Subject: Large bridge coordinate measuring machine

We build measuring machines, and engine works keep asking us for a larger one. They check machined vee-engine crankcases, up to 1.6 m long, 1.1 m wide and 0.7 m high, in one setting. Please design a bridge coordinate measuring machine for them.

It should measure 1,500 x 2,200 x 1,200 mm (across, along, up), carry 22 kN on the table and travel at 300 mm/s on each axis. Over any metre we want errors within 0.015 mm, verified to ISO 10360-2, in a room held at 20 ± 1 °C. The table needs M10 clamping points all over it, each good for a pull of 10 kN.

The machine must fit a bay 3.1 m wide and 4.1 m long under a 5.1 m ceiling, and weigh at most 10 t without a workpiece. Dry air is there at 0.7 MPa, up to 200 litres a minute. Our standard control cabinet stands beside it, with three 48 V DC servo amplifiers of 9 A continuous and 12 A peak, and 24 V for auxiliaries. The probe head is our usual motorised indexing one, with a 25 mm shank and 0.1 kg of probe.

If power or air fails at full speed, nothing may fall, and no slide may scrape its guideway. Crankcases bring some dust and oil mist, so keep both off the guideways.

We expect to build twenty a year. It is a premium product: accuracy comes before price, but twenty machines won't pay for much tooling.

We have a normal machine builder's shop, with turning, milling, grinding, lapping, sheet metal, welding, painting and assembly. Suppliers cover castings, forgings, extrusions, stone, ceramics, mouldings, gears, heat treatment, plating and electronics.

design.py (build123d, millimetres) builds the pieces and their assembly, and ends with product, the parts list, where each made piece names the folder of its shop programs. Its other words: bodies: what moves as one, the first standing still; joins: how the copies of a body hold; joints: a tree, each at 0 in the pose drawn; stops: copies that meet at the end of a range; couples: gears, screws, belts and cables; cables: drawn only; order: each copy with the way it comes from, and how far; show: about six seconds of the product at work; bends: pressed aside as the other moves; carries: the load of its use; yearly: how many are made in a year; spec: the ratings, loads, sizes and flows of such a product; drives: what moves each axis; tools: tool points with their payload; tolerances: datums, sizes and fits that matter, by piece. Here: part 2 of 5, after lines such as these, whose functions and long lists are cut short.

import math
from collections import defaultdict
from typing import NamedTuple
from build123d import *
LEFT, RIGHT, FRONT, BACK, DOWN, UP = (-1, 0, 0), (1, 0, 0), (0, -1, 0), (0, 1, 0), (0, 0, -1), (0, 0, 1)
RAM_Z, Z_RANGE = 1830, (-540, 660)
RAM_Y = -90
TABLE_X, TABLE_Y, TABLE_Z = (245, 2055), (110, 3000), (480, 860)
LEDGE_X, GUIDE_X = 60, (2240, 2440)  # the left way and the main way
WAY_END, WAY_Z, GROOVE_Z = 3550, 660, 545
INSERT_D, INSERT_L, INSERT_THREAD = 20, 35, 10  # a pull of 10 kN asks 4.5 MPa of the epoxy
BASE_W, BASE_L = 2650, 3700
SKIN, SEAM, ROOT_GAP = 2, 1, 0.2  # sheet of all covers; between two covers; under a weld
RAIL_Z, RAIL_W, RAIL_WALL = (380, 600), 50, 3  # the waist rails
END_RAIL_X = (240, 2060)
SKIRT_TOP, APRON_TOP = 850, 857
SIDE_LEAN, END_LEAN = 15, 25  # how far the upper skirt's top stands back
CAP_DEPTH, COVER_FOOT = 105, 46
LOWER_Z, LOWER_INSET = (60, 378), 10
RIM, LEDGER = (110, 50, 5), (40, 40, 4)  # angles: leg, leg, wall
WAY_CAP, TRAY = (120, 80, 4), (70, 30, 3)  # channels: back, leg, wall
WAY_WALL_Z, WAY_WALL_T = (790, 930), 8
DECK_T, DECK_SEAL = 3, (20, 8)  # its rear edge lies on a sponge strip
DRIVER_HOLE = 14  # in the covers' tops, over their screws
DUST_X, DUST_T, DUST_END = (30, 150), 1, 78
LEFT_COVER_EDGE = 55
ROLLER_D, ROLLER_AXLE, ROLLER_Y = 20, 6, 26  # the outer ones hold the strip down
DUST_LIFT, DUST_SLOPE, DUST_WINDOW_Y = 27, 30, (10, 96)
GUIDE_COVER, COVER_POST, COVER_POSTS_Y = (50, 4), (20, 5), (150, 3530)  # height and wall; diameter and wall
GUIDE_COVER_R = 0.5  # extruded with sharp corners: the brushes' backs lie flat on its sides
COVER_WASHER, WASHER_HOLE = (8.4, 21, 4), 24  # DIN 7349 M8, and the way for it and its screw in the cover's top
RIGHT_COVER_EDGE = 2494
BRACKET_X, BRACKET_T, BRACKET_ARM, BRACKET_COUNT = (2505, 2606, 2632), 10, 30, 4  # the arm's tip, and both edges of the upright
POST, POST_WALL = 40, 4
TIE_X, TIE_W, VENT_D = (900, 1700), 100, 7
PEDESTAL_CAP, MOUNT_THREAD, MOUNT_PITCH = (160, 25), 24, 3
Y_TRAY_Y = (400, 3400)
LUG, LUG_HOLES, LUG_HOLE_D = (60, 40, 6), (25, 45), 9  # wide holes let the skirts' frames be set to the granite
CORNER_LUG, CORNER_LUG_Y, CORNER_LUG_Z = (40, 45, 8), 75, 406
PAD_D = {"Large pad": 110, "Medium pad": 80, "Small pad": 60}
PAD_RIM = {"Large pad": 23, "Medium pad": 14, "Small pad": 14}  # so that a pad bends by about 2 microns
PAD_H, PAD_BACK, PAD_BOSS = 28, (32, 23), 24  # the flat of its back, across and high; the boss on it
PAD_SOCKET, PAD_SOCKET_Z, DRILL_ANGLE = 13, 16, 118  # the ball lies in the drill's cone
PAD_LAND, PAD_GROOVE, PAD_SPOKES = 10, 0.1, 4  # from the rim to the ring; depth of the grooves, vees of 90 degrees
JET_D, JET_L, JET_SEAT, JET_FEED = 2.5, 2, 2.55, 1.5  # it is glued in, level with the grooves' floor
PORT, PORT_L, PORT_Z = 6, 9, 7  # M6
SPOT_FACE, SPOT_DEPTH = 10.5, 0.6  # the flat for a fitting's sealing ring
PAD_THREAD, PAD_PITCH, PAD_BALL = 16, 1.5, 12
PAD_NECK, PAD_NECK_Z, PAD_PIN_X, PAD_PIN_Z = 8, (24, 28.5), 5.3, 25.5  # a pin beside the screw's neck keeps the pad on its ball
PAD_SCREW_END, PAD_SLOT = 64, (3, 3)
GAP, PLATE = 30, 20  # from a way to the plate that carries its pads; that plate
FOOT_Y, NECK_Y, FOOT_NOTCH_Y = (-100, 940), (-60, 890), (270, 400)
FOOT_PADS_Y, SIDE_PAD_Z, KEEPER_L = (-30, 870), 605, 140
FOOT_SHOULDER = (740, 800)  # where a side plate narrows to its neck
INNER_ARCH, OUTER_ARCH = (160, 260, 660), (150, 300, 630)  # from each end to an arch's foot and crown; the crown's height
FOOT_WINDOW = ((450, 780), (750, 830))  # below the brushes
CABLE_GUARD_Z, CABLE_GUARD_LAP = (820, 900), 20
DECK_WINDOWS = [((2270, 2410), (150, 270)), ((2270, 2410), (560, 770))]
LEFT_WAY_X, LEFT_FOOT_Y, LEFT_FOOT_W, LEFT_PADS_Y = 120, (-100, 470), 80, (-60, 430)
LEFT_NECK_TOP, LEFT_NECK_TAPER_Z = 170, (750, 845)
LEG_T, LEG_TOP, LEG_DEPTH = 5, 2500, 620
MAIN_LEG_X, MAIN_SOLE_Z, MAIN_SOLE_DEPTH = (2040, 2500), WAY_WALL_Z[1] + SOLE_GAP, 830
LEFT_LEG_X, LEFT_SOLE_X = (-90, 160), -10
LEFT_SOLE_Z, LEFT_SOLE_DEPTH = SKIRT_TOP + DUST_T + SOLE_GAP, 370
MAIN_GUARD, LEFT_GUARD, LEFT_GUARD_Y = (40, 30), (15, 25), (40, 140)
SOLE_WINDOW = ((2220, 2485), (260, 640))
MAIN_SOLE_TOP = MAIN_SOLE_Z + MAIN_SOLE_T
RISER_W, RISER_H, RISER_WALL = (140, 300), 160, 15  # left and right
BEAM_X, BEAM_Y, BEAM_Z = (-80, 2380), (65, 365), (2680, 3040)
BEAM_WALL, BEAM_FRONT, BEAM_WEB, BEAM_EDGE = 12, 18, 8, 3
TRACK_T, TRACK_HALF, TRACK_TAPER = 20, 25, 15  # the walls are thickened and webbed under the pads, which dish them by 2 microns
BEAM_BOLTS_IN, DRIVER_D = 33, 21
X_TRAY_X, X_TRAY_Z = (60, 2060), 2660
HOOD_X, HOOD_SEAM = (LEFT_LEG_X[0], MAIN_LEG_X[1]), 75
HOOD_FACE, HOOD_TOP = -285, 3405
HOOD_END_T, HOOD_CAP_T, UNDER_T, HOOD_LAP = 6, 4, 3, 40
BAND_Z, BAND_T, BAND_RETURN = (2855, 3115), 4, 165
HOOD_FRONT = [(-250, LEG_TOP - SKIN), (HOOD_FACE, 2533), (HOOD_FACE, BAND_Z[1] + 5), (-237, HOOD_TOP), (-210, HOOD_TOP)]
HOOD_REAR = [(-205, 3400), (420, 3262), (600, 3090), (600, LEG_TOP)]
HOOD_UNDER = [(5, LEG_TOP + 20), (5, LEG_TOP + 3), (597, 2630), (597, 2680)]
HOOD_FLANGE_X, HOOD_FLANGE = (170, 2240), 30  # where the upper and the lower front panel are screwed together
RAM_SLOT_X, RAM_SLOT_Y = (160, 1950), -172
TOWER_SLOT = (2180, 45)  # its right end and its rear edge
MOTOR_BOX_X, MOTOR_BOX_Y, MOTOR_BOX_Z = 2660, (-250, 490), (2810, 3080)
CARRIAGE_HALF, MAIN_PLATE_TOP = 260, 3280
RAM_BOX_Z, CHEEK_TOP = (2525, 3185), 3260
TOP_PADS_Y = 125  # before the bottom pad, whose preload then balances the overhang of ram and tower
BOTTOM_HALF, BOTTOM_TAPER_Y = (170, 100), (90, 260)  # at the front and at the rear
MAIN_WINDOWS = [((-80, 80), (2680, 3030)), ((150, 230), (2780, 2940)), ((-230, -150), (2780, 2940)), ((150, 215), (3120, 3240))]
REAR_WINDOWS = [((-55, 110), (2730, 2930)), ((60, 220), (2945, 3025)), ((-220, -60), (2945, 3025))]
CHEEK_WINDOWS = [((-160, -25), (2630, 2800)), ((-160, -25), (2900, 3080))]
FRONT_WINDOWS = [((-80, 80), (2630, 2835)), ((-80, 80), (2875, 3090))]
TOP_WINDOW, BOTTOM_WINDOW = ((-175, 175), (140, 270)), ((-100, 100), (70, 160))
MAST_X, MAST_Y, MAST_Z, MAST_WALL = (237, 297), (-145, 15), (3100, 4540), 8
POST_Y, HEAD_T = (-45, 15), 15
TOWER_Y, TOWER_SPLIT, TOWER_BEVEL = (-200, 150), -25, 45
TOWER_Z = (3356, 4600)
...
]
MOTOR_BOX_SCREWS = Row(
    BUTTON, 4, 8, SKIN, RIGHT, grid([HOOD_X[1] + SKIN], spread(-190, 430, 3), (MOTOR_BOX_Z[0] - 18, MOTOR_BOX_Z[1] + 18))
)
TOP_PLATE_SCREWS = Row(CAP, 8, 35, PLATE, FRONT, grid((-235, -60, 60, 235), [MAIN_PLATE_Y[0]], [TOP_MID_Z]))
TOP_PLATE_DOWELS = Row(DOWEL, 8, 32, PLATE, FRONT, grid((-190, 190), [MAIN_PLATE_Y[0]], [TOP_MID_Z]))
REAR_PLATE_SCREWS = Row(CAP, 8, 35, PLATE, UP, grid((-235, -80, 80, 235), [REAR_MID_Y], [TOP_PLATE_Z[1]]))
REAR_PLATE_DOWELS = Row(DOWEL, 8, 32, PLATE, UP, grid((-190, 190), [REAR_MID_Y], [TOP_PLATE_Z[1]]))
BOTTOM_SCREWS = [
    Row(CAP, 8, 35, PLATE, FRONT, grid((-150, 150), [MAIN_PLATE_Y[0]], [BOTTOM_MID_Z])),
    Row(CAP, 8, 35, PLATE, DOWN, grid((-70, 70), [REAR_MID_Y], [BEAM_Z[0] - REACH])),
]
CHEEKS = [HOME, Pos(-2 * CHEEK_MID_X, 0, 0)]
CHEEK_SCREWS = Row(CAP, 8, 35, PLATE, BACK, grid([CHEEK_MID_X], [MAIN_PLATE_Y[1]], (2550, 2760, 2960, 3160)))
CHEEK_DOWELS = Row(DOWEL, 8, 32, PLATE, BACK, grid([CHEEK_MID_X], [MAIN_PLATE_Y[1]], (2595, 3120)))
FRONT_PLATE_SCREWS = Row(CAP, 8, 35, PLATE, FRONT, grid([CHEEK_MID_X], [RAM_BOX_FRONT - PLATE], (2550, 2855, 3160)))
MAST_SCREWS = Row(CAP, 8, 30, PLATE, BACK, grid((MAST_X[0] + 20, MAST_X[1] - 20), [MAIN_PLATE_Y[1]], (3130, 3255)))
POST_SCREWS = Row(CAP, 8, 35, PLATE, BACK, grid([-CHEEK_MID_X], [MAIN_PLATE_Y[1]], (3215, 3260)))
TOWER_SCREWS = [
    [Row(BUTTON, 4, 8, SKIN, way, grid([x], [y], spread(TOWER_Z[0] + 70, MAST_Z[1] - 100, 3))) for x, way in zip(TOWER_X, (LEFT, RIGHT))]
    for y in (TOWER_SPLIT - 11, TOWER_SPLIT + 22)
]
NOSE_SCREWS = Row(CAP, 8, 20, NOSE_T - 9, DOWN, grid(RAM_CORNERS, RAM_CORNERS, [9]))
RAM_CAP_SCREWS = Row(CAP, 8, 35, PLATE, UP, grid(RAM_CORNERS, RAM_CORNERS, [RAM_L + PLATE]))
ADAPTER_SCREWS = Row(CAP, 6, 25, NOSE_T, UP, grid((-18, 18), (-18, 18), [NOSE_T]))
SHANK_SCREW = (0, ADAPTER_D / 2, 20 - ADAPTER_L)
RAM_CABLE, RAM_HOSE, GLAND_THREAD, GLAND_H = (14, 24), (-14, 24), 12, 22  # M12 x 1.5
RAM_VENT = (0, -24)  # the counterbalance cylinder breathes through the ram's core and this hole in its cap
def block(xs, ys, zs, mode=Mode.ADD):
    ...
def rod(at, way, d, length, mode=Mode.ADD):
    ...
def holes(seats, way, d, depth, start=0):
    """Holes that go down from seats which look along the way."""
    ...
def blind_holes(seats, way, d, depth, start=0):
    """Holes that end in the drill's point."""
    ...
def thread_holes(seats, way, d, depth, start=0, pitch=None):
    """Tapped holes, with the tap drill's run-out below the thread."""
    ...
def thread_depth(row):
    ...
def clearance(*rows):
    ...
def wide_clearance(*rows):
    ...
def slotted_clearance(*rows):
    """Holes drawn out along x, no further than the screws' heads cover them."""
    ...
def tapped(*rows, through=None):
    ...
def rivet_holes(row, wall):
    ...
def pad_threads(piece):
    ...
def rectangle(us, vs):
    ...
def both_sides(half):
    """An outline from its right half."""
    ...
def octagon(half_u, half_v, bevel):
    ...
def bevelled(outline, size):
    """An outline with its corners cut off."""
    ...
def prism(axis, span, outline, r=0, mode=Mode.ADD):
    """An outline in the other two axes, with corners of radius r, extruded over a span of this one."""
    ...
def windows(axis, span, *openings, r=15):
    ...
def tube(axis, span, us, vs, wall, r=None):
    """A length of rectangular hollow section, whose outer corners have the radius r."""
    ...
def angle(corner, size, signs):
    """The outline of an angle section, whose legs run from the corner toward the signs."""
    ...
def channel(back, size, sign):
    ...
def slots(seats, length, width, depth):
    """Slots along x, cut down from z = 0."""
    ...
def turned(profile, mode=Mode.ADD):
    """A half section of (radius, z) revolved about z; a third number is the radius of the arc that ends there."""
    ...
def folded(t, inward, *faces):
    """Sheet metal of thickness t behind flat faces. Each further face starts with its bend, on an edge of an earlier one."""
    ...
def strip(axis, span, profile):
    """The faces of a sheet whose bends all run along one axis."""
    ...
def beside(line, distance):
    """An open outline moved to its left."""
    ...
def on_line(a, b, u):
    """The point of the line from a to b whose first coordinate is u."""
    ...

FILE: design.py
def make_pedestal_cap():
    side, t = PEDESTAL_CAP
    with BuildPart() as cap:
        prism("Z", (0, t), rectangle((-side / 2, side / 2), (-side / 2, side / 2)))
        holes([(0, 0, t)], UP, MOUNT_THREAD, t)
    return cap.part


def skirt_post(columns):
    half = (-POST / 2, POST / 2)
    with BuildPart() as post:
        tube("Z", (0, RAIL_Z[0]), half, half, POST_WALL)
        if columns:
            holes(grid(columns, [-POST / 2], PANEL_SCREWS_Z), FRONT, FRONT_PANEL_SCREWS.d, POST_WALL)
    return post.part


def make_joint_post():
    """Where two lower panels meet."""
    return skirt_post((-10, 10))


def make_sill_post():
    return skirt_post((0,))


def make_lug():
    """It is welded on by its edge at x = 0."""
    length, width, t = LUG
    with BuildPart() as lug:
        prism("Z", (0, t), rectangle((0, length), (-width / 2, width / 2)))
        holes(grid(LUG_HOLES, [0], [t]), UP, LUG_HOLE_D, t)
    return lug.part


def make_corner_lug():
    """It is welded on by its edge at y = 0, and lies on a side frame's lug."""
    (width, length, t), half = CORNER_LUG, (LUG_HOLES[1] - LUG_HOLES[0]) / 2
    with BuildPart() as lug:
        prism("Z", (0, t), rectangle((-width / 2, width / 2), (0, length)))
        holes(grid((-half, half), [CORNER_LUG_Y - RAIL_W], [t]), UP, LUG_SCREWS.d, t)
    return lug.part


def make_cover_bracket():
    """Stands on the right rail and holds the cover's top edge clear of the foot."""
    (tip, inner, outer), top = BRACKET_X, SKIRT_TOP - SKIN
    outline = [
        (inner, RAIL_Z[1]), (outer, RAIL_Z[1]), (outer, top - 5), (outer - 5, top), (tip, top), (tip, top - BRACKET_ARM),
        (inner, top - 2 * BRACKET_ARM),
    ]
    with BuildPart() as bracket:
        prism("Y", (-BRACKET_T / 2, BRACKET_T / 2), outline)
        tapped(BRACKET_SCREWS._replace(seats=[(BRACKET_SCREWS.seats[0][0], 0, SKIRT_TOP)]))
    return bracket.part


# The skirts


def mitre(corner, signs):
    prism(
        "Z",
        RAIL_Z,
        [
            corner,
            (corner[0] + signs[0] * RAIL_W, corner[1] + signs[1] * RAIL_W),
            (corner[0] + signs[2] * RAIL_W, corner[1] + signs[3] * RAIL_W),
        ],
        mode=Mode.SUBTRACT,
    )


def make_side_rail():
    with BuildPart() as rail:
        tube("Y", (0, BASE_L), (0, RAIL_W), RAIL_Z, RAIL_WALL)
        mitre((0, 0), (1, 1, 1, 0))
        mitre((0, BASE_L), (1, -1, 1, 0))
        rivet_holes(COVER_SCREWS[0].on(*COVER_HALVES), RAIL_WALL)
    return rail.part


def corner_rail(length):
    with BuildPart() as rail:
        tube("X", (0, length), (0, RAIL_W), RAIL_Z, RAIL_WALL)
        mitre((0, 0), (1, 1, 0, 1))
    return rail.part


def make_short_corner_rail():
    return corner_rail(END_RAIL_X[0])


def make_long_corner_rail():
    return corner_rail(BASE_W - END_RAIL_X[1])


def make_end_rail():
    with BuildPart() as rail:
        tube("X", END_RAIL_X, (0, RAIL_W), RAIL_Z, RAIL_WALL)
    return rail.part


APRON = [(6, RAIL_Z[1] + ROOT_GAP), (END_LEAN, APRON_TOP), (TABLE_Y[0] - 5, APRON_TOP)]


def make_front_apron():
    with BuildPart() as apron:
        folded(SKIN, BACK, *strip("X", (END_RAIL_X[0] + SEAM, END_RAIL_X[1] - SEAM), APRON))
    return apron.part


def make_rear_apron():
    profile = [APRON[0], *((y, SKIRT_TOP) for y, _ in APRON[1:])]
    with BuildPart() as apron:  # it stays clear of the deck
        folded(SKIN, BACK, *strip("X", (END_RAIL_X[0] + SEAM, END_RAIL_X[1] - SEAM), profile))
    return apron.part


def skirt_cap(right, rear):
    """A corner of the upper skirt: its end face, with a top and a side folded back."""
    x, y = (lambda v: BASE_W - v if right else v), (lambda v: BASE_L - v if rear else v)
    inner = END_RAIL_X[1] if right else END_RAIL_X[0]
    low, high = (x(5), y(APRON[0][0]), APRON[0][1]), (x(SIDE_LEAN), y(END_LEAN), SKIRT_TOP)
    short = tuple(Vector(high) + (Vector(low) - Vector(high)) * 0.02)
    with BuildPart() as cap:
        folded(
            SKIN,
            FRONT if rear else BACK,
            [low, (inner, *low[1:]), (inner, *high[1:]), high],
            [
                (x(SIDE_LEAN + 3), *high[1:]),
                (inner, *high[1:]),
                (inner, y(CAP_DEPTH), SKIRT_TOP),
                (x(SIDE_LEAN + 3), y(CAP_DEPTH), SKIRT_TOP),
            ],
            [low, short, (short[0], y(CAP_DEPTH), short[2]), (low[0], y(CAP_DEPTH), low[2])],
        )
        if not right:
            rivet_holes(DUST_SCREWS.on(DUST_ENDS[rear]), SKIN)
    return cap.part


def make_front_left_cap():
    return skirt_cap(False, False)


def make_rear_left_cap():
    return skirt_cap(False, True)


def make_front_right_cap():
    return skirt_cap(True, False)


def make_rear_right_cap():
    return skirt_cap(True, True)


COVER_Y = (CAP_DEPTH + SEAM / 2, CAP_DEPTH + SEAM / 2 + COVER_L)
COVER = [(COVER_FOOT, RAIL_Z[1]), (5, RAIL_Z[1]), (SIDE_LEAN, SKIRT_TOP)]


def make_left_cover():
    with BuildPart() as cover:  # in two lengths that the laser's table takes
        folded(SKIN, UP, *strip("Y", COVER_Y, [*COVER, (LEFT_COVER_EDGE, SKIRT_TOP)]))
        clearance(COVER_SCREWS[0])
        holes([(x, y, SKIRT_TOP) for x, y, _ in COVER_SCREWS[0].seats], UP, DRIVER_HOLE, SKIN)  # under the strip
    return cover.part


def make_right_cover():
    with BuildPart() as cover:
        folded(SKIN, UP, *strip("Y", COVER_Y, [*((BASE_W - x, z) for x, z in COVER), (RIGHT_COVER_EDGE, SKIRT_TOP)]))
        for y in BRACKETS_Y:
            block((BASE_W - RAIL_W, BRACKET_X[2] + 4), (y - BRACKET_T, y + BRACKET_T), (RAIL_Z[1], RAIL_Z[1] + SKIN), Mode.SUBTRACT)
        clearance(COVER_SCREWS[1], BRACKET_SCREWS)
        holes([(x, y, SKIRT_TOP) for x, y, _ in COVER_SCREWS[1].seats], UP, DRIVER_HOLE, SKIN)
    return cover.part


def lower_panel(right):
    side = BASE_W - LOWER_INSET if right else LOWER_INSET
    end = END_RAIL_X[1] + SEAM / 2 if right else END_RAIL_X[0] - SEAM / 2
    with BuildPart() as panel:  # in two lengths that the laser's table takes
        folded(SKIN, LEFT if right else RIGHT, *strip("Z", LOWER_Z, [(side, (BASE_L - SEAM) / 2), (side, LOWER_INSET), (end, LOWER_INSET)]))
        clearance(SIDE_PANEL_SCREWS[right], RETURN_SCREWS[right])
    return panel.part


def make_left_panel():
    return lower_panel(False)


def make_right_panel():
    return lower_panel(True)


END_PANEL = rectangle((END_RAIL_X[0] + SEAM / 2, END_RAIL_X[1] - SEAM / 2), LOWER_Z)


def make_front_panel():
    with BuildPart() as panel:
        prism("Y", (LOWER_INSET, LOWER_INSET + SKIN), END_PANEL, 2)
        clearance(FRONT_PANEL_SCREWS)
    return panel.part


def make_service_panel():
    """The rear panel, with the sockets, the air set and the base's board."""
    outside = SERVICE_Y + SERVICE_T
    with BuildPart() as panel:
        prism("Y", (SERVICE_Y, outside), END_PANEL, 2)
        clearance(SERVICE_SCREWS)
        windows("Y", (SERVICE_Y, outside), *HAND_HOLES)
        holes([(x, outside, z) for x, z in SOCKETS.values()], BACK, SOCKET_D + 0.5, SERVICE_T)
        holes([(INLET_X, outside, SERVICE_Z)], BACK, INLET_D + 0.5, SERVICE_T)
        tapped(
            PANEL_FITTING_SCREWS.on(AIR_SET, AIR_VALVE, AIR_SWITCH), RECEIVER_SCREWS.on(RECEIVER), BOARD_SPACERS.on(BASE_BOARD),
            through=SERVICE_T,
        )
    return panel.part


RIM_Y = (CAP_DEPTH + 5, BASE_L - CAP_DEPTH - 5)
WAY_CAP_X = TABLE_X[1] + WAY_WALL_T + WAY_CAP[0] / 2


def make_left_rim():
    with BuildPart() as rim:
        prism("Y", RIM_Y, angle((TABLE_X[0], SKIRT_TOP), RIM, (-1, -1)))
        wide_clearance(RIM_SCREWS)
    return rim.part


def make_way_wall():
    with BuildPart() as wall:
        block((TABLE_X[1], TABLE_X[1] + WAY_WALL_T), RIM_Y, WAY_WALL_Z)
        wide_clearance(WALL_SCREWS, WAY_CAP_SCREWS)
    return wall.part


def make_way_cap():
    with BuildPart() as cap:
        prism("Y", RIM_Y, channel((WAY_CAP_X, WAY_WALL_Z[1]), WAY_CAP, -1))
        tapped(WAY_CAP_SCREWS, through=WAY_CAP[2])
    return cap.part


def make_way_cap_end():
    with BuildPart() as end:
        prism("Y", (-WAY_CAP[2], 0), rectangle((-WAY_CAP[0] / 2, WAY_CAP[0] / 2), (SEAM - WAY_CAP[1], 0)), 2)
    return end.part


def make_ledger():
    with BuildPart() as ledger:
        prism("X", (TABLE_X[0] + 5, TABLE_X[1] - 5), angle((TABLE_Y[1], APRON_TOP), LEDGER, (1, -1)))
        wide_clearance(LEDGER_SCREWS)
        tapped(DECK_SCREWS, through=LEDGER[2])
    return ledger.part


def make_deck():
    """It is screwed to the granite's ledger alone, so that the table floats on its mounts."""
    with BuildPart() as deck:
        prism(
            "Z", (APRON_TOP, APRON_TOP + DECK_T), rectangle((TABLE_X[0], TABLE_X[1] - SEAM), (TABLE_Y[1] + SEAM, BASE_L - END_LEAN - 10)), 3
        )
        slotted_clearance(DECK_SCREWS)
    return deck.part


def make_left_dust_clamp():
    with BuildPart() as clamp:
        prism("Z", DUST_CLAMP_Z, rectangle(DUST_X, (DUST_END, CAP_DEPTH)), 2)
        clearance(DUST_SCREWS)
    return clamp.part


def make_guide_cover():
    with BuildPart() as cover:
        tube("Y", RIM_Y, GUIDE_X, GUIDE_COVER_Z, GUIDE_COVER[1], GUIDE_COVER_R)
        wide_clearance(GUIDE_COVER_SCREWS)
        holes([(x, y, SKIRT_TOP) for x, y, _ in GUIDE_COVER_SCREWS.seats], UP, WASHER_HOLE, GUIDE_COVER[1])
    return cover.part


def make_cover_post():
    d, wall = COVER_POST
    with BuildPart() as post:
        turned(rectangle((d / 2 - wall, d / 2), (0, GUIDE_COVER_Z[0] - WAY_Z)))
    return post.part


def make_y_tray():
    with BuildPart() as tray:
        prism("Y", Y_TRAY_Y, channel((BASE_W - RAIL_W - TRAY[0] / 2, Y_TRAY_Z), TRAY, 1))
        rivet_holes(CHAIN_SCREWS.on(CHAIN_FIXED["Y"]), TRAY[2])
    return tray.part


# On the table

INSERT_OUTSIDE = [(INSERT_D / 2 - 0.5, -INSERT_L), (INSERT_D / 2, 0.5 - INSERT_L), (INSERT_D / 2, -0.5), (INSERT_D / 2 - 0.5, 0)]
JACK_BODY_OUTSIDE = [(14, 0), (15, 1), (15, 14), (JACK_D / 2, 30), (JACK_D / 2, JACK_H - 2), (JACK_D / 2 - 2, JACK_H)]
JACK_SCREW_OUTSIDE = [
    (JACK_THREAD / 2 - 1.5, 15), (JACK_THREAD / 2, 16.5), (JACK_THREAD / 2, JACK_TOP - 22), (JACK_THREAD / 2 - 1.2, JACK_TOP - 22),
    (JACK_THREAD / 2 - 1.2, JACK_TOP - 18), (14, JACK_TOP - 18), (14, JACK_TOP - 1), (13, JACK_TOP),
]


def solid_profile(outside):
    return [(0, outside[0][1]), *outside, (0, outside[-1][1])]


def make_table_insert():
    with BuildPart() as insert:
        turned(solid_profile(INSERT_OUTSIDE))
        thread_holes([(0, 0, 0)], UP, INSERT_THREAD, 2 * INSERT_THREAD)  # blind, so that no epoxy gets into the thread
    return insert.part


def make_jack_body():
    with BuildPart() as body:
        turned(solid_profile(JACK_BODY_OUTSIDE))
        holes([(0, 0, JACK_H)], UP, JACK_THREAD, JACK_H)
    return body.part


def make_jack_screw():
    with BuildPart() as screw:
        turned(solid_profile(JACK_SCREW_OUTSIDE))
        holes([(14, 0, JACK_TOP - 9)], RIGHT, 8.5, 28)  # for a tommy bar of 8
    return screw.part


# Air bearings


def pad_outside(size):
    r, (flat, back) = PAD_D[size] / 2, PAD_BACK
    slope = [(flat / 2, back)] if PAD_RIM[size] < back else []
    return [(r - 0.5, 0), (r, 0.5), (r, PAD_RIM[size]), *slope, (PAD_BOSS / 2, back), (PAD_BOSS / 2, PAD_H)]


def air_pad(size):
    r = PAD_D[size] / 2
    ring, vee = r - PAD_LAND, [(-PAD_GROOVE, 0), (0, PAD_GROOVE), (PAD_GROOVE, 0)]
    cone = PAD_SOCKET_Z + PAD_SOCKET / 2 / math.tan(math.radians(DRILL_ANGLE / 2))
    socket = [(PAD_SOCKET / 2, PAD_H), (PAD_SOCKET / 2, cone), (0, PAD_SOCKET_Z)]
    with BuildPart() as pad:
        turned([(0, 0), *((ring + u, z) for u, z in vee), *pad_outside(size), *socket])
        for k in range(PAD_SPOKES):
            with BuildSketch(Plane.YZ.rotated((0, 0, 360 * k / PAD_SPOKES))) as spoke:
                Polygon(*vee, align=None)
            extrude(spoke.sketch, ring, dir=way_of(Rot(0, 0, 360 * k / PAD_SPOKES), RIGHT), mode=Mode.SUBTRACT)
        holes([(r, 0, PORT_Z)], RIGHT, SPOT_FACE, SPOT_DEPTH)
        holes([(r, 0, PORT_Z)], RIGHT, PORT, PORT_L)
        blind_holes([(r, 0, PORT_Z)], RIGHT, PORT - PITCH[PORT], r + 2)
        holes([(0, 0, 0)], DOWN, JET_SEAT, PAD_GROOVE + JET_L)
        holes([(0, 0, 0)], DOWN, JET_FEED, PORT_Z)
        holes([(PAD_PIN_X, PAD_BOSS / 2, PAD_PIN_Z)], BACK, PAD_PIN.d, PAD_BOSS)
    return pad.part


def make_large_pad():
    return air_pad("Large pad")


def make_medium_pad():
    return air_pad("Medium pad")


def make_small_pad():
    return air_pad("Small pad")


PAD_SCREW_OUTSIDE = [
    (0, BALL_Z - PAD_BALL / 2), (PAD_BALL / 2, BALL_Z, PAD_BALL / 2), (PAD_BALL / 2, PAD_NECK_Z[0]), (PAD_NECK / 2, PAD_NECK_Z[0]),
    (PAD_NECK / 2, PAD_NECK_Z[1]), (PAD_THREAD / 2 - PAD_PITCH, PAD_NECK_Z[1]), (PAD_THREAD / 2, GAP), (PAD_THREAD / 2, PAD_SCREW_END - 1),
    (PAD_THREAD / 2 - 1, PAD_SCREW_END),
]


def make_pad_screw():
    """M16 x 1.5 with a ball end; z = 0 is the face of its pad."""
    with BuildPart() as screw:
        turned([*PAD_SCREW_OUTSIDE, (0, PAD_SCREW_END)])
        block((-PAD_THREAD, PAD_THREAD), (-PAD_SLOT[0] / 2, PAD_SLOT[0] / 2), (PAD_SCREW_END - PAD_SLOT[1], PAD_SCREW_END), Mode.SUBTRACT)
    return screw.part


# Feet


def foot_outline(low, arch, notch=()):
    (front, rear), (foot, crown, high), (shoulder, neck) = FOOT_Y, arch, FOOT_SHOULDER
    bottom = [(front, low), (front + foot, low), (front + crown, high), (rear - crown, high), (rear - foot, low), (rear, low)]
    top = [(NECK_Y[1], neck), (NECK_Y[1], MAIN_SOLE_Z), *notch, (NECK_Y[0], MAIN_SOLE_Z), (NECK_Y[0], neck)]
    return [*bottom, (rear, shoulder), *top, (front, shoulder)]


def make_foot_deck():
    with BuildPart() as deck:
        prism("Z", FOOT_Z, rectangle((GUIDE_X[0] - GAP, GUIDE_X[1] + GAP), FOOT_Y), 3)
        windows("Z", FOOT_Z, *DECK_WINDOWS)
        pad_threads("Foot deck")
        clearance(READER_SCREWS.on(Y_READER))
        tapped(*FOOT_SCREWS, *FOOT_DOWELS, FITTING_SCREWS.on(FOOT_MANIFOLD))
    return deck.part


def make_inner_foot_plate():
    span, low = (GUIDE_X[0] - REACH, GUIDE_X[0] - GAP), GROOVE_Z + 15
    with BuildPart() as plate:
        prism("X", span, foot_outline(low, INNER_ARCH), 8)
        windows("X", span, FOOT_WINDOW)
        pad_threads("Inner foot plate")
        clearance(FOOT_SCREWS[0], FOOT_DOWELS[0])
        tapped(CLAMP_BOLTS["Y"].on(Y_CLAMP), through=PLATE)
        tapped(SOLE_SCREWS, SOLE_DOWELS)
    return plate.part


def make_outer_foot_plate():
    span, low, (a, b) = (GUIDE_X[1] + GAP, GUIDE_X[1] + REACH), TABLE_Z[0] - GAP, FOOT_NOTCH_Y
    with BuildPart() as plate:
        notch = [(b, MAIN_SOLE_Z), (b, FOOT_Z[1] + 25), (a, FOOT_Z[1] + 25), (a, MAIN_SOLE_Z)]  # the cables' way up
        prism("X", span, foot_outline(low, OUTER_ARCH, notch), 8)
        windows("X", span, FOOT_WINDOW)
        pad_threads("Outer foot plate")
        clearance(FOOT_SCREWS[1], FOOT_DOWELS[1])
        tapped(SHELF_SCREWS.on(Y_SHELF), CABLE_GUARD_SCREWS, through=PLATE)
        tapped(SOLE_SCREWS, KEEPER_SCREWS.on(*KEEPERS))
    return plate.part


def make_cable_guard():
    """Bridges the notch in the outer foot plate, and keeps the brush off the cables."""
    face, (a, b) = GUIDE_X[1] + GAP, FOOT_NOTCH_Y
    with BuildPart() as guard:
        prism("X", (face - SKIN, face), rectangle((a - CABLE_GUARD_LAP, b + CABLE_GUARD_LAP), CABLE_GUARD_Z), 3)
        clearance(CABLE_GUARD_SCREWS)
    return guard.part


def make_keeper():
    """Reaches under the granite with a hold-down pad."""
    (x, y, _), half, outer = PADS["Keeper"][0].at, KEEPER_L / 2, GUIDE_X[1] + REACH
    with BuildPart() as keeper:
        prism(
            "Z",
            (TABLE_Z[0] - REACH, TABLE_Z[0] - GAP),
            [(x - 30, y - 30), (outer - 40, y - half), (outer, y - half), (outer, y + half), (outer - 40, y + half), (x - 30, y + 30)],
            10,
        )
        pad_threads("Keeper")
        clearance(KEEPER_SCREWS)
    return keeper.part


def make_left_foot():
    with BuildPart() as foot:
        block((LEFT_WAY_X - LEFT_FOOT_W / 2, LEFT_WAY_X + LEFT_FOOT_W / 2), LEFT_FOOT_Y, FOOT_Z)
        pad_threads("Left foot")
        clearance(LEFT_FOOT_SCREWS, LEFT_FOOT_DOWELS)
    return foot.part


def make_left_neck(stock=0):
    """The blade that stands in the slot, under the lifted dust strip."""
    middle, (low, high) = LEFT_SOLE_DEPTH / 2, LEFT_NECK_TAPER_Z
    half = [(middle, FOOT_Z[1] - stock), (middle, low), (LEFT_NECK_TOP / 2, high), (LEFT_NECK_TOP / 2, LEFT_SOLE_Z)]
    with BuildPart() as neck:
        prism("X", (LEFT_WAY_X - PLATE / 2, LEFT_WAY_X + PLATE / 2), [(middle + y, z) for y, z in both_sides(half)])
        tapped(LEFT_FOOT_SCREWS, LEFT_FOOT_DOWELS)
    return neck.part


# Legs, welded from folded plate and stress relieved. Only then are the seats for the feet and the beam faced; these stay unpainted.

LEFT_AIR_X, LEFT_AIR_Y, LEFT_CAP_HOLE = (14, 90), LEFT_SOLE_DEPTH / 2, (110, 420)  # the air tube's way round the dust strip
LEFT_LEAN = math.degrees(math.atan2(LEFT_SOLE_X - LEFT_LEG_X[0], CAP_Z[0] - LEFT_SOLE_Z - PLATE))


def make_main_sole(stock=0):
    span = (MAIN_SOLE_Z - stock, MAIN_SOLE_TOP)
    with BuildPart() as sole:
        prism("Z", span, rectangle(MAIN_LEG_X, NECK_Y), 12)
        windows("Z", span, SOLE_WINDOW, r=12)
        clearance(SOLE_SCREWS, SOLE_DOWELS)
    return sole.part


def make_main_leg_front():
    """The inner and the front wall."""
    (x0, x1), z0, z1 = MAIN_LEG_X, MAIN_SOLE_TOP, CAP_Z[0]
    with BuildPart() as shell:
        folded(
            LEG_T,
            RIGHT,
            [(x0, 0, z0), (x0, MAIN_SOLE_DEPTH, z0), (x0, LEG_DEPTH, z1), (x0, 0, z1)],
            [(x0, 0, z0), (x0, 0, z1), (x1 - LEG_T, 0, z1), (x1 - LEG_T, 0, z0)],
        )
    return shell.part


def make_main_leg_rear():
    """The outer and the leaning rear wall."""
    (x0, x1), z0, z1 = MAIN_LEG_X, MAIN_SOLE_TOP, CAP_Z[0]
    top = on_line((z0, MAIN_SOLE_DEPTH), (z1, LEG_DEPTH), z1)[::-1]
    foot = on_line((z0, MAIN_SOLE_DEPTH), (z1, LEG_DEPTH), z0 + 1)[::-1]  # a root gap for the weld
    with BuildPart() as shell:
        folded(
            LEG_T,
            LEFT,
            [(x1, 0, z0), (x1, MAIN_SOLE_DEPTH, z0), (x1, LEG_DEPTH, z1), (x1, 0, z1)],
            [(x1, *foot), (x1, *top), (x0 + LEG_T, *top), (x0 + LEG_T, *foot)],
        )
    return shell.part


def make_main_leg_cap():
    with BuildPart() as cap:
        prism("Z", CAP_Z, rectangle(MAIN_LEG_X, (0, LEG_DEPTH)), 6)
        holes([(*LEG_HOLE, LEG_TOP)], UP, LEG_HOLE_D, PLATE)  # the cables' way
        tapped(UNDER_SCREWS[1], BOARD_SPACERS.on(BRIDGE_BOARD))
    return cap.part


def make_left_sole():
    """The dust strip rises through one window and sinks through the other."""
    span, across, (near, far) = (LEFT_SOLE_Z, LEFT_SOLE_Z + PLATE), (DUST_X[0] - 3, DUST_X[1] + 3), DUST_WINDOW_Y
    with BuildPart() as sole:
        prism("Z", span, rectangle((LEFT_SOLE_X, LEFT_LEG_X[1]), (0, LEFT_SOLE_DEPTH)), 6)
        windows("Z", span, (across, (near, far)), (across, (LEFT_SOLE_DEPTH - far, LEFT_SOLE_DEPTH - near)), r=8)
        windows("Z", span, ((LEFT_AIR_X[0] - 6, LEFT_AIR_X[1] + 6), (LEFT_AIR_Y - 5, LEFT_AIR_Y + 5)), r=4)
        holes([(LEFT_LEG_X[1], y, z) for y, z in ROLLERS], RIGHT, ROLLER_AXLE + 0.1, LEFT_LEG_X[1] - LEFT_SOLE_X)
    return sole.part

def make_roller_axle():
    with BuildPart() as axle:
        rod((0, 0, LEFT_SOLE_X - sum(DUST_X) / 2), UP, ROLLER_AXLE, LEFT_LEG_X[1] - LEFT_SOLE_X)
    return axle.part


def make_left_leg():
    """The inner wall, with the front and the leaning rear wall folded from it."""
    (x0, x1), z0, z1 = LEFT_LEG_X, LEFT_SOLE_Z + PLATE, CAP_Z[0]
    outer = lambda z: on_line((z0, LEFT_SOLE_X), (z1, x0), z)[1] + LEG_T / math.cos(math.radians(LEFT_LEAN))
    rear = lambda z: on_line((z0, LEFT_SOLE_DEPTH), (z1, LEG_DEPTH), z)[1]
    with BuildPart() as shell:
        folded(
            LEG_T,
            LEFT,
            [(x1, 0, z0), (x1, rear(z0), z0), (x1, rear(z1), z1), (x1, 0, z1)],
            [(x1, 0, z0), (x1, 0, z1), (outer(z1), 0, z1), (outer(z0), 0, z0)],
            [(x1, rear(z0), z0), (x1, rear(z1 - 1), z1 - 1), (outer(z1 - 1) + 0.1, rear(z1 - 1), z1 - 1), (outer(z0) + 0.1, rear(z0), z0)],
        )
    return shell.part


LEFT_WALL = frame((LEFT_SOLE_X, 0, LEFT_SOLE_Z + PLATE), RIGHT, BACK) * Rot(-LEFT_LEAN, 0, 0)
LEFT_WALL_L = round(math.hypot(LEFT_SOLE_X - LEFT_LEG_X[0], CAP_Z[0] - LEFT_SOLE_Z - PLATE)) - 0.3


def make_left_leg_wall():
    with BuildPart() as wall:
        prism("Z", (0, LEG_T), [(0, 0), (LEFT_SOLE_DEPTH, 0), (LEG_DEPTH, LEFT_WALL_L), (0, LEFT_WALL_L)])
    return wall.part


def make_left_leg_cap():
    with BuildPart() as cap:
        prism("Z", CAP_Z, rectangle(LEFT_LEG_X, (0, LEG_DEPTH)), 6)
        holes([(*LEFT_CAP_HOLE, LEG_TOP)], UP, 30, PLATE)  # the air tube's way
        tapped(UNDER_SCREWS[0])
    return cap.part


def riser(k):
    with BuildPart() as part:
        tube("Y", BEAM_Y, RISER_X[k], RISER_Z, RISER_WALL)
        bolts = [(x, y, RISER_Z[1]) for row in BEAM_SCREWS for x, y, _ in row.seats if RISER_X[k][0] < x < RISER_X[k][1]]
        holes(bolts, UP, BEAM_SCREWS[0].d, RISER_WALL)
        tapped(*HOOD_END_SCREWS[k : k + 1], through=RISER_WALL)
    return part.part


def make_left_riser():
    return riser(0)


def make_right_riser():
    return riser(1)


def make_inner_riser():
    return riser(2)


def make_riser_wall():
    """Closes an end of the main leg's two risers. This corner alone keeps the portal from swaying."""
    with BuildPart() as wall:
        prism("Y", (0, RISER_WALL), rectangle((RISER_X[2][0], RISER_X[1][1]), RISER_Z), 3)
    return wall.part


def beam_seat(side):
    span, t = (RISER_X[0], (BEAM_X[1] - RISER_W[1], BEAM_X[1]))[side], BEAM_Z[0] - RISER_Z[1]
    with BuildPart() as seat:
        block(span, BEAM_Y, (RISER_Z[1], BEAM_Z[0]))
        tapped(BEAM_SCREWS[side], BEAM_DOWELS[side], through=t)
    return seat.part


def make_left_beam_seat():
    return beam_seat(0)


def make_right_beam_seat():
    return beam_seat(1)


def bar(size, length):
    with BuildPart() as part:
        Box(*size, length, align=(Align.MIN,) * 3)
    return part.part


# Rubber guards along the outer edges of the legs and the hood
GUARD_FRONT = MOTOR_BOX_Y[0] - MAIN_GUARD[1]


def make_main_leg_guard():
    return bar(MAIN_GUARD, LEG_TOP - MAIN_SOLE_TOP)


def make_hood_under_guard():
    return bar(MAIN_GUARD, MAIN_GUARD[1] - GUARD_FRONT)


def make_hood_corner_guard():
    return bar(MAIN_GUARD, MOTOR_BOX_Z[0] - LEG_TOP - MAIN_GUARD[1])


def make_left_leg_guard():
    return bar(LEFT_GUARD, CAP_Z[0] - LEFT_SOLE_Z - PLATE)


def make_hood_end_guard():
    return bar(LEFT_GUARD, BAND_Z[0] - CAP_Z[0])


# The guide beam. Like the ram's, its extrusion comes stretched and stress relieved.


def beam_section(stock=0):
    """The outside of the extrusion and its four cells, about its middle. One web is level; one joins the top and the bottom track."""
    half_y, half_z = (BEAM_Y[1] - BEAM_Y[0]) / 2, (BEAM_Z[1] - BEAM_Z[0]) / 2
    front, rear, roof, web = BEAM_FRONT - half_y, half_y - BEAM_WALL, half_z - BEAM_WALL, BEAM_WEB / 2
    rear_track, track, top, foot = half_y - TRACK_T, half_z - TRACK_T, TOP_PADS_Y - BEAM_MID_Y, TRACK_HALF + TRACK_TAPER
    slant = lambda z, side: (on_line((-track, 0), (track, top), z)[1] + side * web, z)
    rear_wall = [(rear_track, web), (rear_track, TRACK_HALF), (rear, foot), (rear, roof)]
    cells = [
        [(front, web), slant(web, -1), slant(track, -1), (front, track)],
        [slant(web, 1), *rear_wall, (top + foot, roof), (top + TRACK_HALF, track), slant(track, 1)],
        [(front, -web), (front, -roof), (-foot, -roof), (-TRACK_HALF, -track), slant(-track, -1), slant(-web, -1)],
        [slant(-web, 1), slant(-track, 1), (TRACK_HALF, -track), (foot, -roof), *((y, -z) for y, z in rear_wall[::-1])],
    ]
    return octagon(half_y + stock, half_z + stock, BEAM_EDGE + 2 * stock), *(bevelled(cell, BEAM_EDGE) for cell in cells)


def make_beam():
    outside, *cells = ([(BEAM_MID_Y + y, BEAM_MID_Z + z) for y, z in outline] for outline in beam_section())
    with BuildPart() as beam:
        prism("X", BEAM_X, outside)
        for cell in cells:
            prism("X", BEAM_X, cell, mode=Mode.SUBTRACT)
        clearance(*BEAM_SCREWS, *BEAM_DOWELS)
        bolts = [(x, y, BEAM_Z[1]) for row in BEAM_SCREWS + BEAM_DOWELS for x, y, _ in row.seats]
        holes(bolts, UP, DRIVER_D, BEAM_Z[1] - BEAM_MID_Z + BEAM_WEB)  # way for the driver
        tapped(
            DRIVE_SCREWS.on(X_DRIVE),
            SLIDE_SCREWS.on(X_IDLER),
            JACK_BLOCK_SCREWS.on(X_IDLER),
            *(STOP_SCREWS.on(stop) for stop in X_STOPS),
            through=BEAM_WALL,
        )
    return beam.part


def make_x_tray():
    with BuildPart() as tray:
        prism("X", X_TRAY_X, channel((X_TRAY_Y, X_TRAY_Z), TRAY, 1))
        clearance(X_TRAY_SCREWS)
        rivet_holes(CHAIN_SCREWS.on(CHAIN_FIXED["X"]), TRAY[2])
    return tray.part


def make_tray_post():
    with BuildPart() as post:
        block((-10, 10), (-20, 20), (0, X_TRAY_Z - LEG_TOP))
        thread_holes([(0, 0, X_TRAY_Z - LEG_TOP)], UP, X_TRAY_SCREWS.d, thread_depth(X_TRAY_SCREWS))
    return post.part


# The hood. The ram and the tower run in open slots with narrow lips in place of a moving curtain

CAP_FRONT = [(-SEAM, LEG_TOP), *beside([(0, LEG_TOP - SKIN), *HOOD_FRONT], -SKIN)[1:]]


def hood_end(side):
    span = (HOOD_X[0], HOOD_X[0] + HOOD_END_T) if side == 0 else (HOOD_X[1] - HOOD_END_T, HOOD_X[1])
    face, low, high = CAP_FRONT[2][0], BAND_Z[0] - 1, BAND_Z[1] + 1
    rebate = [(face, low), (face + 6, low), (face + 6, high), (face, high)] if side == 0 else []  # room for the corner band's bend
    with BuildPart() as end:
        prism("X", span, [*CAP_FRONT[1:3], *rebate, *CAP_FRONT[3:], *HOOD_REAR[1:]], 2.8)
        clearance(HOOD_END_SCREWS[side])
        if side:
            windows("X", span, ((60, MOTOR_BOX_Y[1] - 10), (MOTOR_BOX_Z[0] + 10, MOTOR_BOX_Z[1] - 10)))  # the X drive's way
        tapped(MOTOR_BOX_SCREWS if side else CORNER_BAND_SCREWS[1], through=HOOD_END_T)
    return end.part


def make_left_hood_end():
    return hood_end(0)


def make_right_hood_end():
    return hood_end(1)


def front_cap(side):
    span = (RISER_X[0][0] + side * HOOD_CAP_SHIFT, LEFT_LEG_X[1] + side * HOOD_CAP_SHIFT)
    with BuildPart() as cap:
        folded(HOOD_CAP_T, UP, *strip("X", span, CAP_FRONT))
        tapped(HOOD_FRONT_SCREWS, HOOD_LIP_SCREWS, CORNER_BAND_SCREWS[0], through=HOOD_CAP_T)
    return cap.part


def make_left_front_cap():
    return front_cap(0)


def make_right_front_cap():
    return front_cap(1)


def rear_cap(side):
    x0, x1 = (MAIN_LEG_X[0], RISER_X[1][1]) if side else (RISER_X[0][0], LEFT_LEG_X[1])
    faces, edge = strip("X", (x0, x1), HOOD_REAR), on_line(*HOOD_REAR[:2], TOWER_SLOT[1])
    if side:  # the tower's slot runs on into this cap
        faces[0] = [(TOWER_SLOT[0], *HOOD_REAR[0]), *faces[0][1:], (x0, *edge), (TOWER_SLOT[0], *edge)]
    with BuildPart() as cap:
        folded(HOOD_CAP_T, DOWN, *faces)
        tapped(HOOD_REAR_SCREWS, through=HOOD_CAP_T)
    return cap.part


def make_left_rear_cap():
    return rear_cap(0)


def make_right_rear_cap():
    return rear_cap(1)


def hood_flange():
    y, z = HOOD_FRONT[2]
    return strip("X", HOOD_FLANGE_X, [(y, z), (y + HOOD_FLANGE, z)])


def make_hood_top():
    with BuildPart() as panel:
        folded(SKIN, BACK, *strip("X", (HOOD_SEAM, HOOD_X[1]), HOOD_FRONT[2:]), *hood_flange())
        clearance(HOOD_LIP_SCREWS, HOOD_FLANGE_SCREWS)
    return panel.part


def make_hood_front():
    faces = strip("X", (HOOD_SEAM, HOOD_X[1]), HOOD_FRONT[:3])
    y, z = HOOD_FRONT[0]
    floor = [(HOOD_SEAM, y), (HOOD_X[1], y), (HOOD_X[1], -SEAM), (RAM_SLOT_X[1], -SEAM), (RAM_SLOT_X[1], y + 35), (HOOD_SEAM, y + 35)]
    with BuildPart() as panel:
        folded(SKIN, BACK, *faces, *hood_flange(), [(u, v, z) for u, v in floor])
        clearance(HOOD_FRONT_SCREWS, BAND_FACE_SCREW)
        slotted_clearance(HOOD_FLANGE_SCREWS, BAND_SCREWS, SLOT_LIP_SCREWS)
    return panel.part


def make_hood_band():
    """A rail that stiffens the front panel."""
    with BuildPart() as band:
        prism("Y", (HOOD_FACE - BAND_T, HOOD_FACE), rectangle((HOOD_SEAM, HOOD_X[1]), BAND_Z), 2)
        tapped(BAND_SCREWS, through=BAND_T)
        clearance(BAND_FACE_SCREW)
    return band.part


def make_corner_band():
    face, end = HOOD_FACE + SKIN - BAND_T, HOOD_X[0] - BAND_T
    with BuildPart() as band:
        folded(BAND_T, BACK, *strip("Z", BAND_Z, [(HOOD_SEAM - SEAM, face), (end, face), (end, BAND_RETURN)]))
        clearance(*CORNER_BAND_SCREWS)
    return band.part


def make_slot_lip():
    with BuildPart() as lip:
        prism("Z", (LEG_TOP - SKIN - BAND_T, LEG_TOP - SKIN), rectangle(RAM_SLOT_X, (HOOD_FRONT[0][0], RAM_SLOT_Y)), 3)
        tapped(SLOT_LIP_SCREWS, through=BAND_T)
    return lip.part


def make_hood_rear():
    line = beside([on_line(*HOOD_REAR[:2], TOWER_SLOT[1]), *HOOD_REAR[1:3], (HOOD_REAR[-1][0], HOOD_UNDER[2][1])], SKIN)
    with BuildPart() as panel:
        folded(SKIN, DOWN, *strip("X", HOOD_REAR_X, line))
        clearance(HOOD_REAR_SCREWS, HOOD_UNDER_SCREWS)
    return panel.part


def make_hood_floor():
    span = (LEFT_LEG_X[1], MAIN_LEG_X[0])
    (slope, back), (lip,) = strip("X", span, HOOD_UNDER[1:]), strip("X", span, HOOD_UNDER[1::-1])
    a, b = (on_line(*HOOD_UNDER[1:3], y) for y in (HOOD_UNDER[1][0] + 12, HOOD_UNDER[2][0] - 12))
    with BuildPart() as floor:
        # The sheet lies under these faces, and its cheeks hang down inside the legs.
        folded(UNDER_T, DOWN, slope, lip, back, *([(x, *a), (x, *b), (x, b[0], CAP_Z[0] - 5), (x, a[0], CAP_Z[0] - 5)] for x in span))
        clearance(*UNDER_SCREWS)
        rivet_holes(HOOD_UNDER_SCREWS, UNDER_T)
    return floor.part


def make_motor_box():
    x0, x1, (y0, y1), (z0, z1), gap = HOOD_X[1], MOTOR_BOX_X, MOTOR_BOX_Y, MOTOR_BOX_Z, SKIN + 0.5
    walls = [[(x1, y0 + gap, z), (x1, y1 - gap, z), (x0 + SKIN, y1 - gap, z), (x0 + SKIN, y0 + gap, z)] for z in (z0, z1)]
    ends = [[(x1, y, z0), (x1, y, z1), (x0, y, z1), (x0, y, z0)] for y in (y0, y1)]
    feet = [
        [(x0 + SKIN, y0 + gap, z), (x0 + SKIN, y1 - gap, z), (x0 + SKIN, y1 - gap, z + out), (x0 + SKIN, y0 + gap, z + out)]
        for z, out in ((z0, -28), (z1, 28))
    ]
    with BuildPart() as box:
        folded(SKIN, LEFT, [(x1, y, z) for y, z in rectangle(MOTOR_BOX_Y, MOTOR_BOX_Z)], *walls, *ends, *feet)
        clearance(MOTOR_BOX_SCREWS)
    return box.part


# The carriage, a ring of milled plates round the beam with a box round the ram


def make_main_plate():
    half, low, top = CARRIAGE_HALF, BEAM_Z[0] - REACH, TOP_PLATE_Z[1]
    outline = [
        (-BOX_X, RAM_BOX_Z[0]), (BOX_X, RAM_BOX_Z[0]), (half, low + 50), (half, top - 70), (MAST_X[1], top), (MAST_X[1], MAIN_PLATE_TOP),
        (-BOX_X - 10, MAIN_PLATE_TOP), (-half, top + 10), (-half, low + 50),
    ]
    with BuildPart() as plate:
        prism("Y", MAIN_PLATE_Y, outline, 10)
        windows("Y", MAIN_PLATE_Y, *MAIN_WINDOWS)
        pad_threads("Main plate")
        clearance(
            TOP_PLATE_SCREWS, TOP_PLATE_DOWELS, BOTTOM_SCREWS[0], CHEEK_SCREWS.on(*CHEEKS), CHEEK_DOWELS.on(*CHEEKS), MAST_SCREWS,
            POST_SCREWS,
        )
    return plate.part


def make_top_plate():
    with BuildPart() as plate:
        prism("Z", TOP_PLATE_Z, rectangle((-CARRIAGE_HALF, CARRIAGE_HALF), (MAIN_PLATE_Y[1], REAR_PLATE_Y[1])), 3)
        windows("Z", TOP_PLATE_Z, TOP_WINDOW)
        pad_threads("Top plate")
        clearance(REAR_PLATE_SCREWS, REAR_PLATE_DOWELS)
        tapped(
            TOP_PLATE_SCREWS,
            TOP_PLATE_DOWELS,
            BOARD_SPACERS.on(CARRIAGE_BOARD),
            FITTING_SCREWS.on(CARRIAGE_MANIFOLD, BALANCE_VALVE, BALANCE_SWITCH),
        )
    return plate.part


def make_rear_plate():
    with BuildPart() as plate:
        prism(
            "Y",
            REAR_PLATE_Y,
            both_sides([(BOTTOM_HALF[1], BEAM_Z[0] - GAP), (CARRIAGE_HALF, BEAM_MID_Z - 50), (CARRIAGE_HALF, TOP_PLATE_Z[0])]),
            3,
        )
        windows("Y", REAR_PLATE_Y, *REAR_WINDOWS)
        pad_threads("Rear plate")
        tapped(CLAMP_BOLTS["X"].on(X_CLAMP), SHELF_SCREWS.on(X_SHELF), through=PLATE)
        tapped(REAR_PLATE_SCREWS, REAR_PLATE_DOWELS, BOTTOM_SCREWS[1])
    return plate.part


def make_bottom_plate():
    span = (BEAM_Z[0] - REACH, BEAM_Z[0] - GAP)
    with BuildPart() as plate:
        prism(
            "Z",
            span,
            both_sides([(BOTTOM_HALF[0], MAIN_PLATE_Y[1]), *zip(BOTTOM_HALF, BOTTOM_TAPER_Y), (BOTTOM_HALF[1], REAR_PLATE_Y[1])]),
            8,
        )
        windows("Z", span, BOTTOM_WINDOW)
        pad_threads("Bottom plate")
        clearance(BOTTOM_SCREWS[1], READER_SCREWS.on(X_READER))
        tapped(BOTTOM_SCREWS[0])
    return plate.part


def make_cheek():
    span, (low, high), rear = (BOX_X - PLATE, BOX_X), RAM_BOX_Z, MAIN_PLATE_Y[0]
    with BuildPart() as cheek:
        prism(
            "X",
            span,
            [(RAM_BOX_FRONT, low), (rear, low), (rear, high), (RAM_Y + 20, high), (RAM_Y, CHEEK_TOP), (RAM_BOX_FRONT, CHEEK_TOP)],
            8,
        )
        windows("X", span, *CHEEK_WINDOWS)
        pad_threads("Cheek")
        clearance(READER_SCREWS.on(Z_READER))
        tapped(CHEEK_SCREWS, CHEEK_DOWELS, FRONT_PLATE_SCREWS)
        thread_holes(Z_BUFFERS[0][1:], UP, BUFFER_THREAD, 2 * BUFFER_THREAD)
    return cheek.part


def make_front_plate():
    span = (RAM_BOX_FRONT - PLATE, RAM_BOX_FRONT)
    with BuildPart() as plate:
        prism("Y", span, rectangle((-BOX_X, BOX_X), RAM_BOX_Z), 5)
        windows("Y", span, *FRONT_WINDOWS)
        pad_threads("Front plate")
        clearance(FRONT_PLATE_SCREWS.on(*CHEEKS))
    return plate.part


def make_mast():
    with BuildPart() as mast:
        tube("Z", MAST_Z, MAST_X, MAST_Y, MAST_WALL)
        tapped(
            MAST_SCREWS, DRIVE_SCREWS.on(Z_DRIVE), SLIDE_SCREWS.on(Z_IDLER), JACK_BLOCK_SCREWS.on(Z_IDLER),
            *(rows[1] for rows in TOWER_SCREWS), through=MAST_WALL,
        )
        tapped(CLIP_SCREW.on(HOSE_CLIP), through=MAST_WALL)
        bolts = [(MAST_X[1], y + RAM_Y, z + RAM_Z) for _, y, z in CLAMP_BOLTS["Z"].on(Z_CLAMP).seats]
        holes(bolts, RIGHT, 14, MAST_X[1] - MAST_X[0])  # way for the clamp's bolts
    return mast.part


def make_tower_post():
    with BuildPart() as post:
        block((-BOX_X, PLATE - BOX_X), POST_Y, (RAM_BOX_Z[1] + 5, MAST_Z[1]))
        tapped(POST_SCREWS, CLIP_SCREW.on(CLIP), *(rows[0] for rows in TOWER_SCREWS))
        holes(Z_SWITCHES, FRONT, SWITCH_D, SWITCH_L)
    return post.part


def make_tower_head():
    """Bridges mast and post; the counterbalance hangs from it. The ram's cable and hose rise into its notch."""
    span, corners = (MAST_Z[1], MAST_Z[1] + HEAD_T), rectangle((-BOX_X, MAST_X[1]), (MAST_Y[0] - 5, MAST_Y[1] + 10))
    notch = rectangle((RAM_CABLE[0] + 10, RAM_HOSE[0] - 10), (MAST_Y[1] + 10, RAM_Y + RAM_CABLE[1] - 10))
    with BuildPart() as head:
        prism("Z", span, [*corners[:3], notch[0], *notch[:0:-1], corners[3]], 5)
        holes([(0, RAM_Y, span[1])], UP, CLEARANCE[8], HEAD_T)
        holes([(x, y, span[1]) for x, y, _ in Z_BUFFERS[1]], UP, BUFFER_THREAD, HEAD_T)
    return head.part


TOWER_FRONT = [
    (TOWER_X[0], TOWER_SPLIT), (TOWER_X[0], TOWER_Y[0] + TOWER_BEVEL), (TOWER_X[0] + TOWER_BEVEL, TOWER_Y[0]),
    (TOWER_X[1] - TOWER_BEVEL, TOWER_Y[0]), (TOWER_X[1], TOWER_Y[0] + TOWER_BEVEL), (TOWER_X[1], TOWER_SPLIT),
]
TOWER_REAR = [(TOWER_X[1], TOWER_SPLIT + SEAM), (TOWER_X[1], TOWER_Y[1]), (TOWER_X[0], TOWER_Y[1]), (TOWER_X[0], TOWER_SPLIT + SEAM)]


def make_tower_front():
    with BuildPart() as shell:
        folded(SKIN, RIGHT, *strip("Z", TOWER_Z, TOWER_FRONT))
        clearance(*TOWER_SCREWS[0])
    return shell.part


def make_tower_rear():
    with BuildPart() as shell:
        folded(SKIN, LEFT, *strip("Z", (TOWER_Z[0], TOWER_Z[1] - SEAM), TOWER_REAR))
        clearance(*TOWER_SCREWS[1])
    return shell.part


def make_tower_lid():
    with BuildPart() as lid:
        prism("Z", (TOWER_Z[1], TOWER_Z[1] + SKIN), TOWER_FRONT[1:5] + TOWER_REAR[1:3], 4)
    return lid.part


# The ram


def ram_section(stock=0):
    """The outside of the extrusion, its core and its four cells; its thick corners take the end screws."""
    (bore, core), wall, web, flat = (across / 2 for across in RAM_CORE), RAM / 2 - RAM_WALL, RAM_WEB / 2, math.tan(math.pi / 8)
    half = [(core, core * flat), (core, web), (wall, web), (wall, wall - RAM_CORNER)]
    cell = bevelled([*half, *((y, x) for x, y in half[::-1])], 2)
    cells = [[(u * x, v * y) for x, y in cell[:: u * v]] for u in (1, -1) for v in (1, -1)]
    return octagon(RAM / 2 + stock, RAM / 2 + stock, RAM_BEVEL + 2 * stock), octagon(bore, bore, bore * (1 - flat)), *cells


def make_ram():
    outside, *cells = ram_section()
    with BuildPart() as ram:
        prism("Z", (NOSE_T, RAM_L), outside)
        for cell in cells:
            prism("Z", (NOSE_T, RAM_L), cell, mode=Mode.SUBTRACT)
        tapped(NOSE_SCREWS, RAM_CAP_SCREWS, CLAMP_BOLTS["Z"].on(Z_CLAMP))
    return ram.part


ADAPTER_SPIGOT, ADAPTER_BORE = (36, 6), 18
ADAPTER_OUTSIDE = [
    (ADAPTER_D / 2 - 8, -ADAPTER_L), (ADAPTER_D / 2, 8 - ADAPTER_L), (ADAPTER_D / 2, 0), ((ADAPTER_SPIGOT[0] - SLIP) / 2, 0),
    ((ADAPTER_SPIGOT[0] - SLIP) / 2, ADAPTER_SPIGOT[1] - 1), (ADAPTER_SPIGOT[0] / 2 - 1, ADAPTER_SPIGOT[1]),
]
ADAPTER_INSIDE = [
    (SHANK_D / 2 + 1, -ADAPTER_L),
    (SHANK_D / 2, 1 - ADAPTER_L),
    (SHANK_D / 2, 42 - ADAPTER_L),
    (ADAPTER_BORE / 2, 45 - ADAPTER_L),
    (ADAPTER_BORE / 2, ADAPTER_SPIGOT[1]),
]


def make_ram_nose():
    with BuildPart() as nose:
        prism("Z", (0, NOSE_T), ram_section()[0])
        chamfer(nose.faces().sort_by(Axis.Z)[0].edges(), NOSE_LEAD_IN)  # leads the ram in between its pads
        holes([(0, 0, NOSE_T)], UP, ADAPTER_SPIGOT[0], NOSE_T)
        clearance(NOSE_SCREWS, ADAPTER_SCREWS)
        holes(NOSE_SCREWS.seats, UP, NOSE_COUNTERBORE, NOSE_T - NOSE_SCREWS.grip)
    return nose.part


def make_head_adapter():
    with BuildPart() as adapter:
        turned(ADAPTER_OUTSIDE + ADAPTER_INSIDE[::-1])
        tapped(ADAPTER_SCREWS)
        holes([SHANK_SCREW], BACK, 8, ADAPTER_D / 2 - 8)  # M8, for the set screw on the head's shank
    return adapter.part


def make_ram_cap():
    """Its wings meet the buffers and trip the limit switches."""
    half, wing = RAM / 2, POST_Y[0] - RAM_Y - 5
    with BuildPart() as cap:
        prism(
            "Z",
            (RAM_L, RAM_L + PLATE),
            both_sides([(half + 15, -half), (BOX_X - 4, -half + 20), (BOX_X - 4, wing), (half, wing), (half, half)]),
            10,
        )
        clearance(RAM_CAP_SCREWS)
        holes([(0, 0, RAM_L + PLATE)], UP, HANGER_THREAD, PLATE)  # M24 x 1.5
        holes([(*at, RAM_L + PLATE) for at in (RAM_CABLE, RAM_HOSE)], UP, GLAND_THREAD, PLATE)
        holes([(*RAM_VENT, RAM_L + PLATE)], UP, VENT_D, PLATE)
    return cap.part


HANGER_RELIEF, HANGER_TAP = (HANGER_THREAD / 2 - 1.2, RAM_L + 3), PLATE + 3
HANGER_OUTSIDE = [
    (HANGER_D / 2, CYLINDER_TOP), (HANGER_D / 2, RAM_L), (HANGER_RELIEF[0], RAM_L), HANGER_RELIEF, (HANGER_THREAD / 2, HANGER_RELIEF[1]),
    (HANGER_THREAD / 2, RAM_L + PLATE - 1), (HANGER_THREAD / 2 - 1, RAM_L + PLATE),
]


def make_cylinder_hanger():
    """Holds the cylinder far enough down the ram to leave its wire rope 330 mm free at the top of the stroke."""
    with BuildPart() as hanger:
        turned([*HANGER_OUTSIDE, (HANGER_BORE / 2, RAM_L + PLATE), (HANGER_BORE / 2, CYLINDER_TOP)])
        thread_holes([(0, 0, CYLINDER_TOP)], DOWN, CYLINDER_NOSE, HANGER_TAP, pitch=HANGER_PITCH)
    return hanger.part


# The drive, return pulley, clamp and stop of each slide


def make_drive_plate():
    with BuildPart() as plate:
        prism("Z", (-PLATE, 0), rectangle(DRIVE_PLATE_X, (-DRIVE_PLATE_W / 2, DRIVE_PLATE_W / 2)), 10)
        holes([(0, 0, 0)], UP, HOUSING_D, PLATE)
        slots([(MOTOR_CENTRES, 0)], TAKE_UP, MOTOR_SPIGOT + 0.2, PLATE)
        slots(MOTOR_SCREWS.seats, TAKE_UP, CLEARANCE[MOTOR_SCREWS.d], PLATE)
        clearance(DRIVE_SCREWS)
        tapped(HOUSING_SCREWS, through=PLATE)
    return plate.part
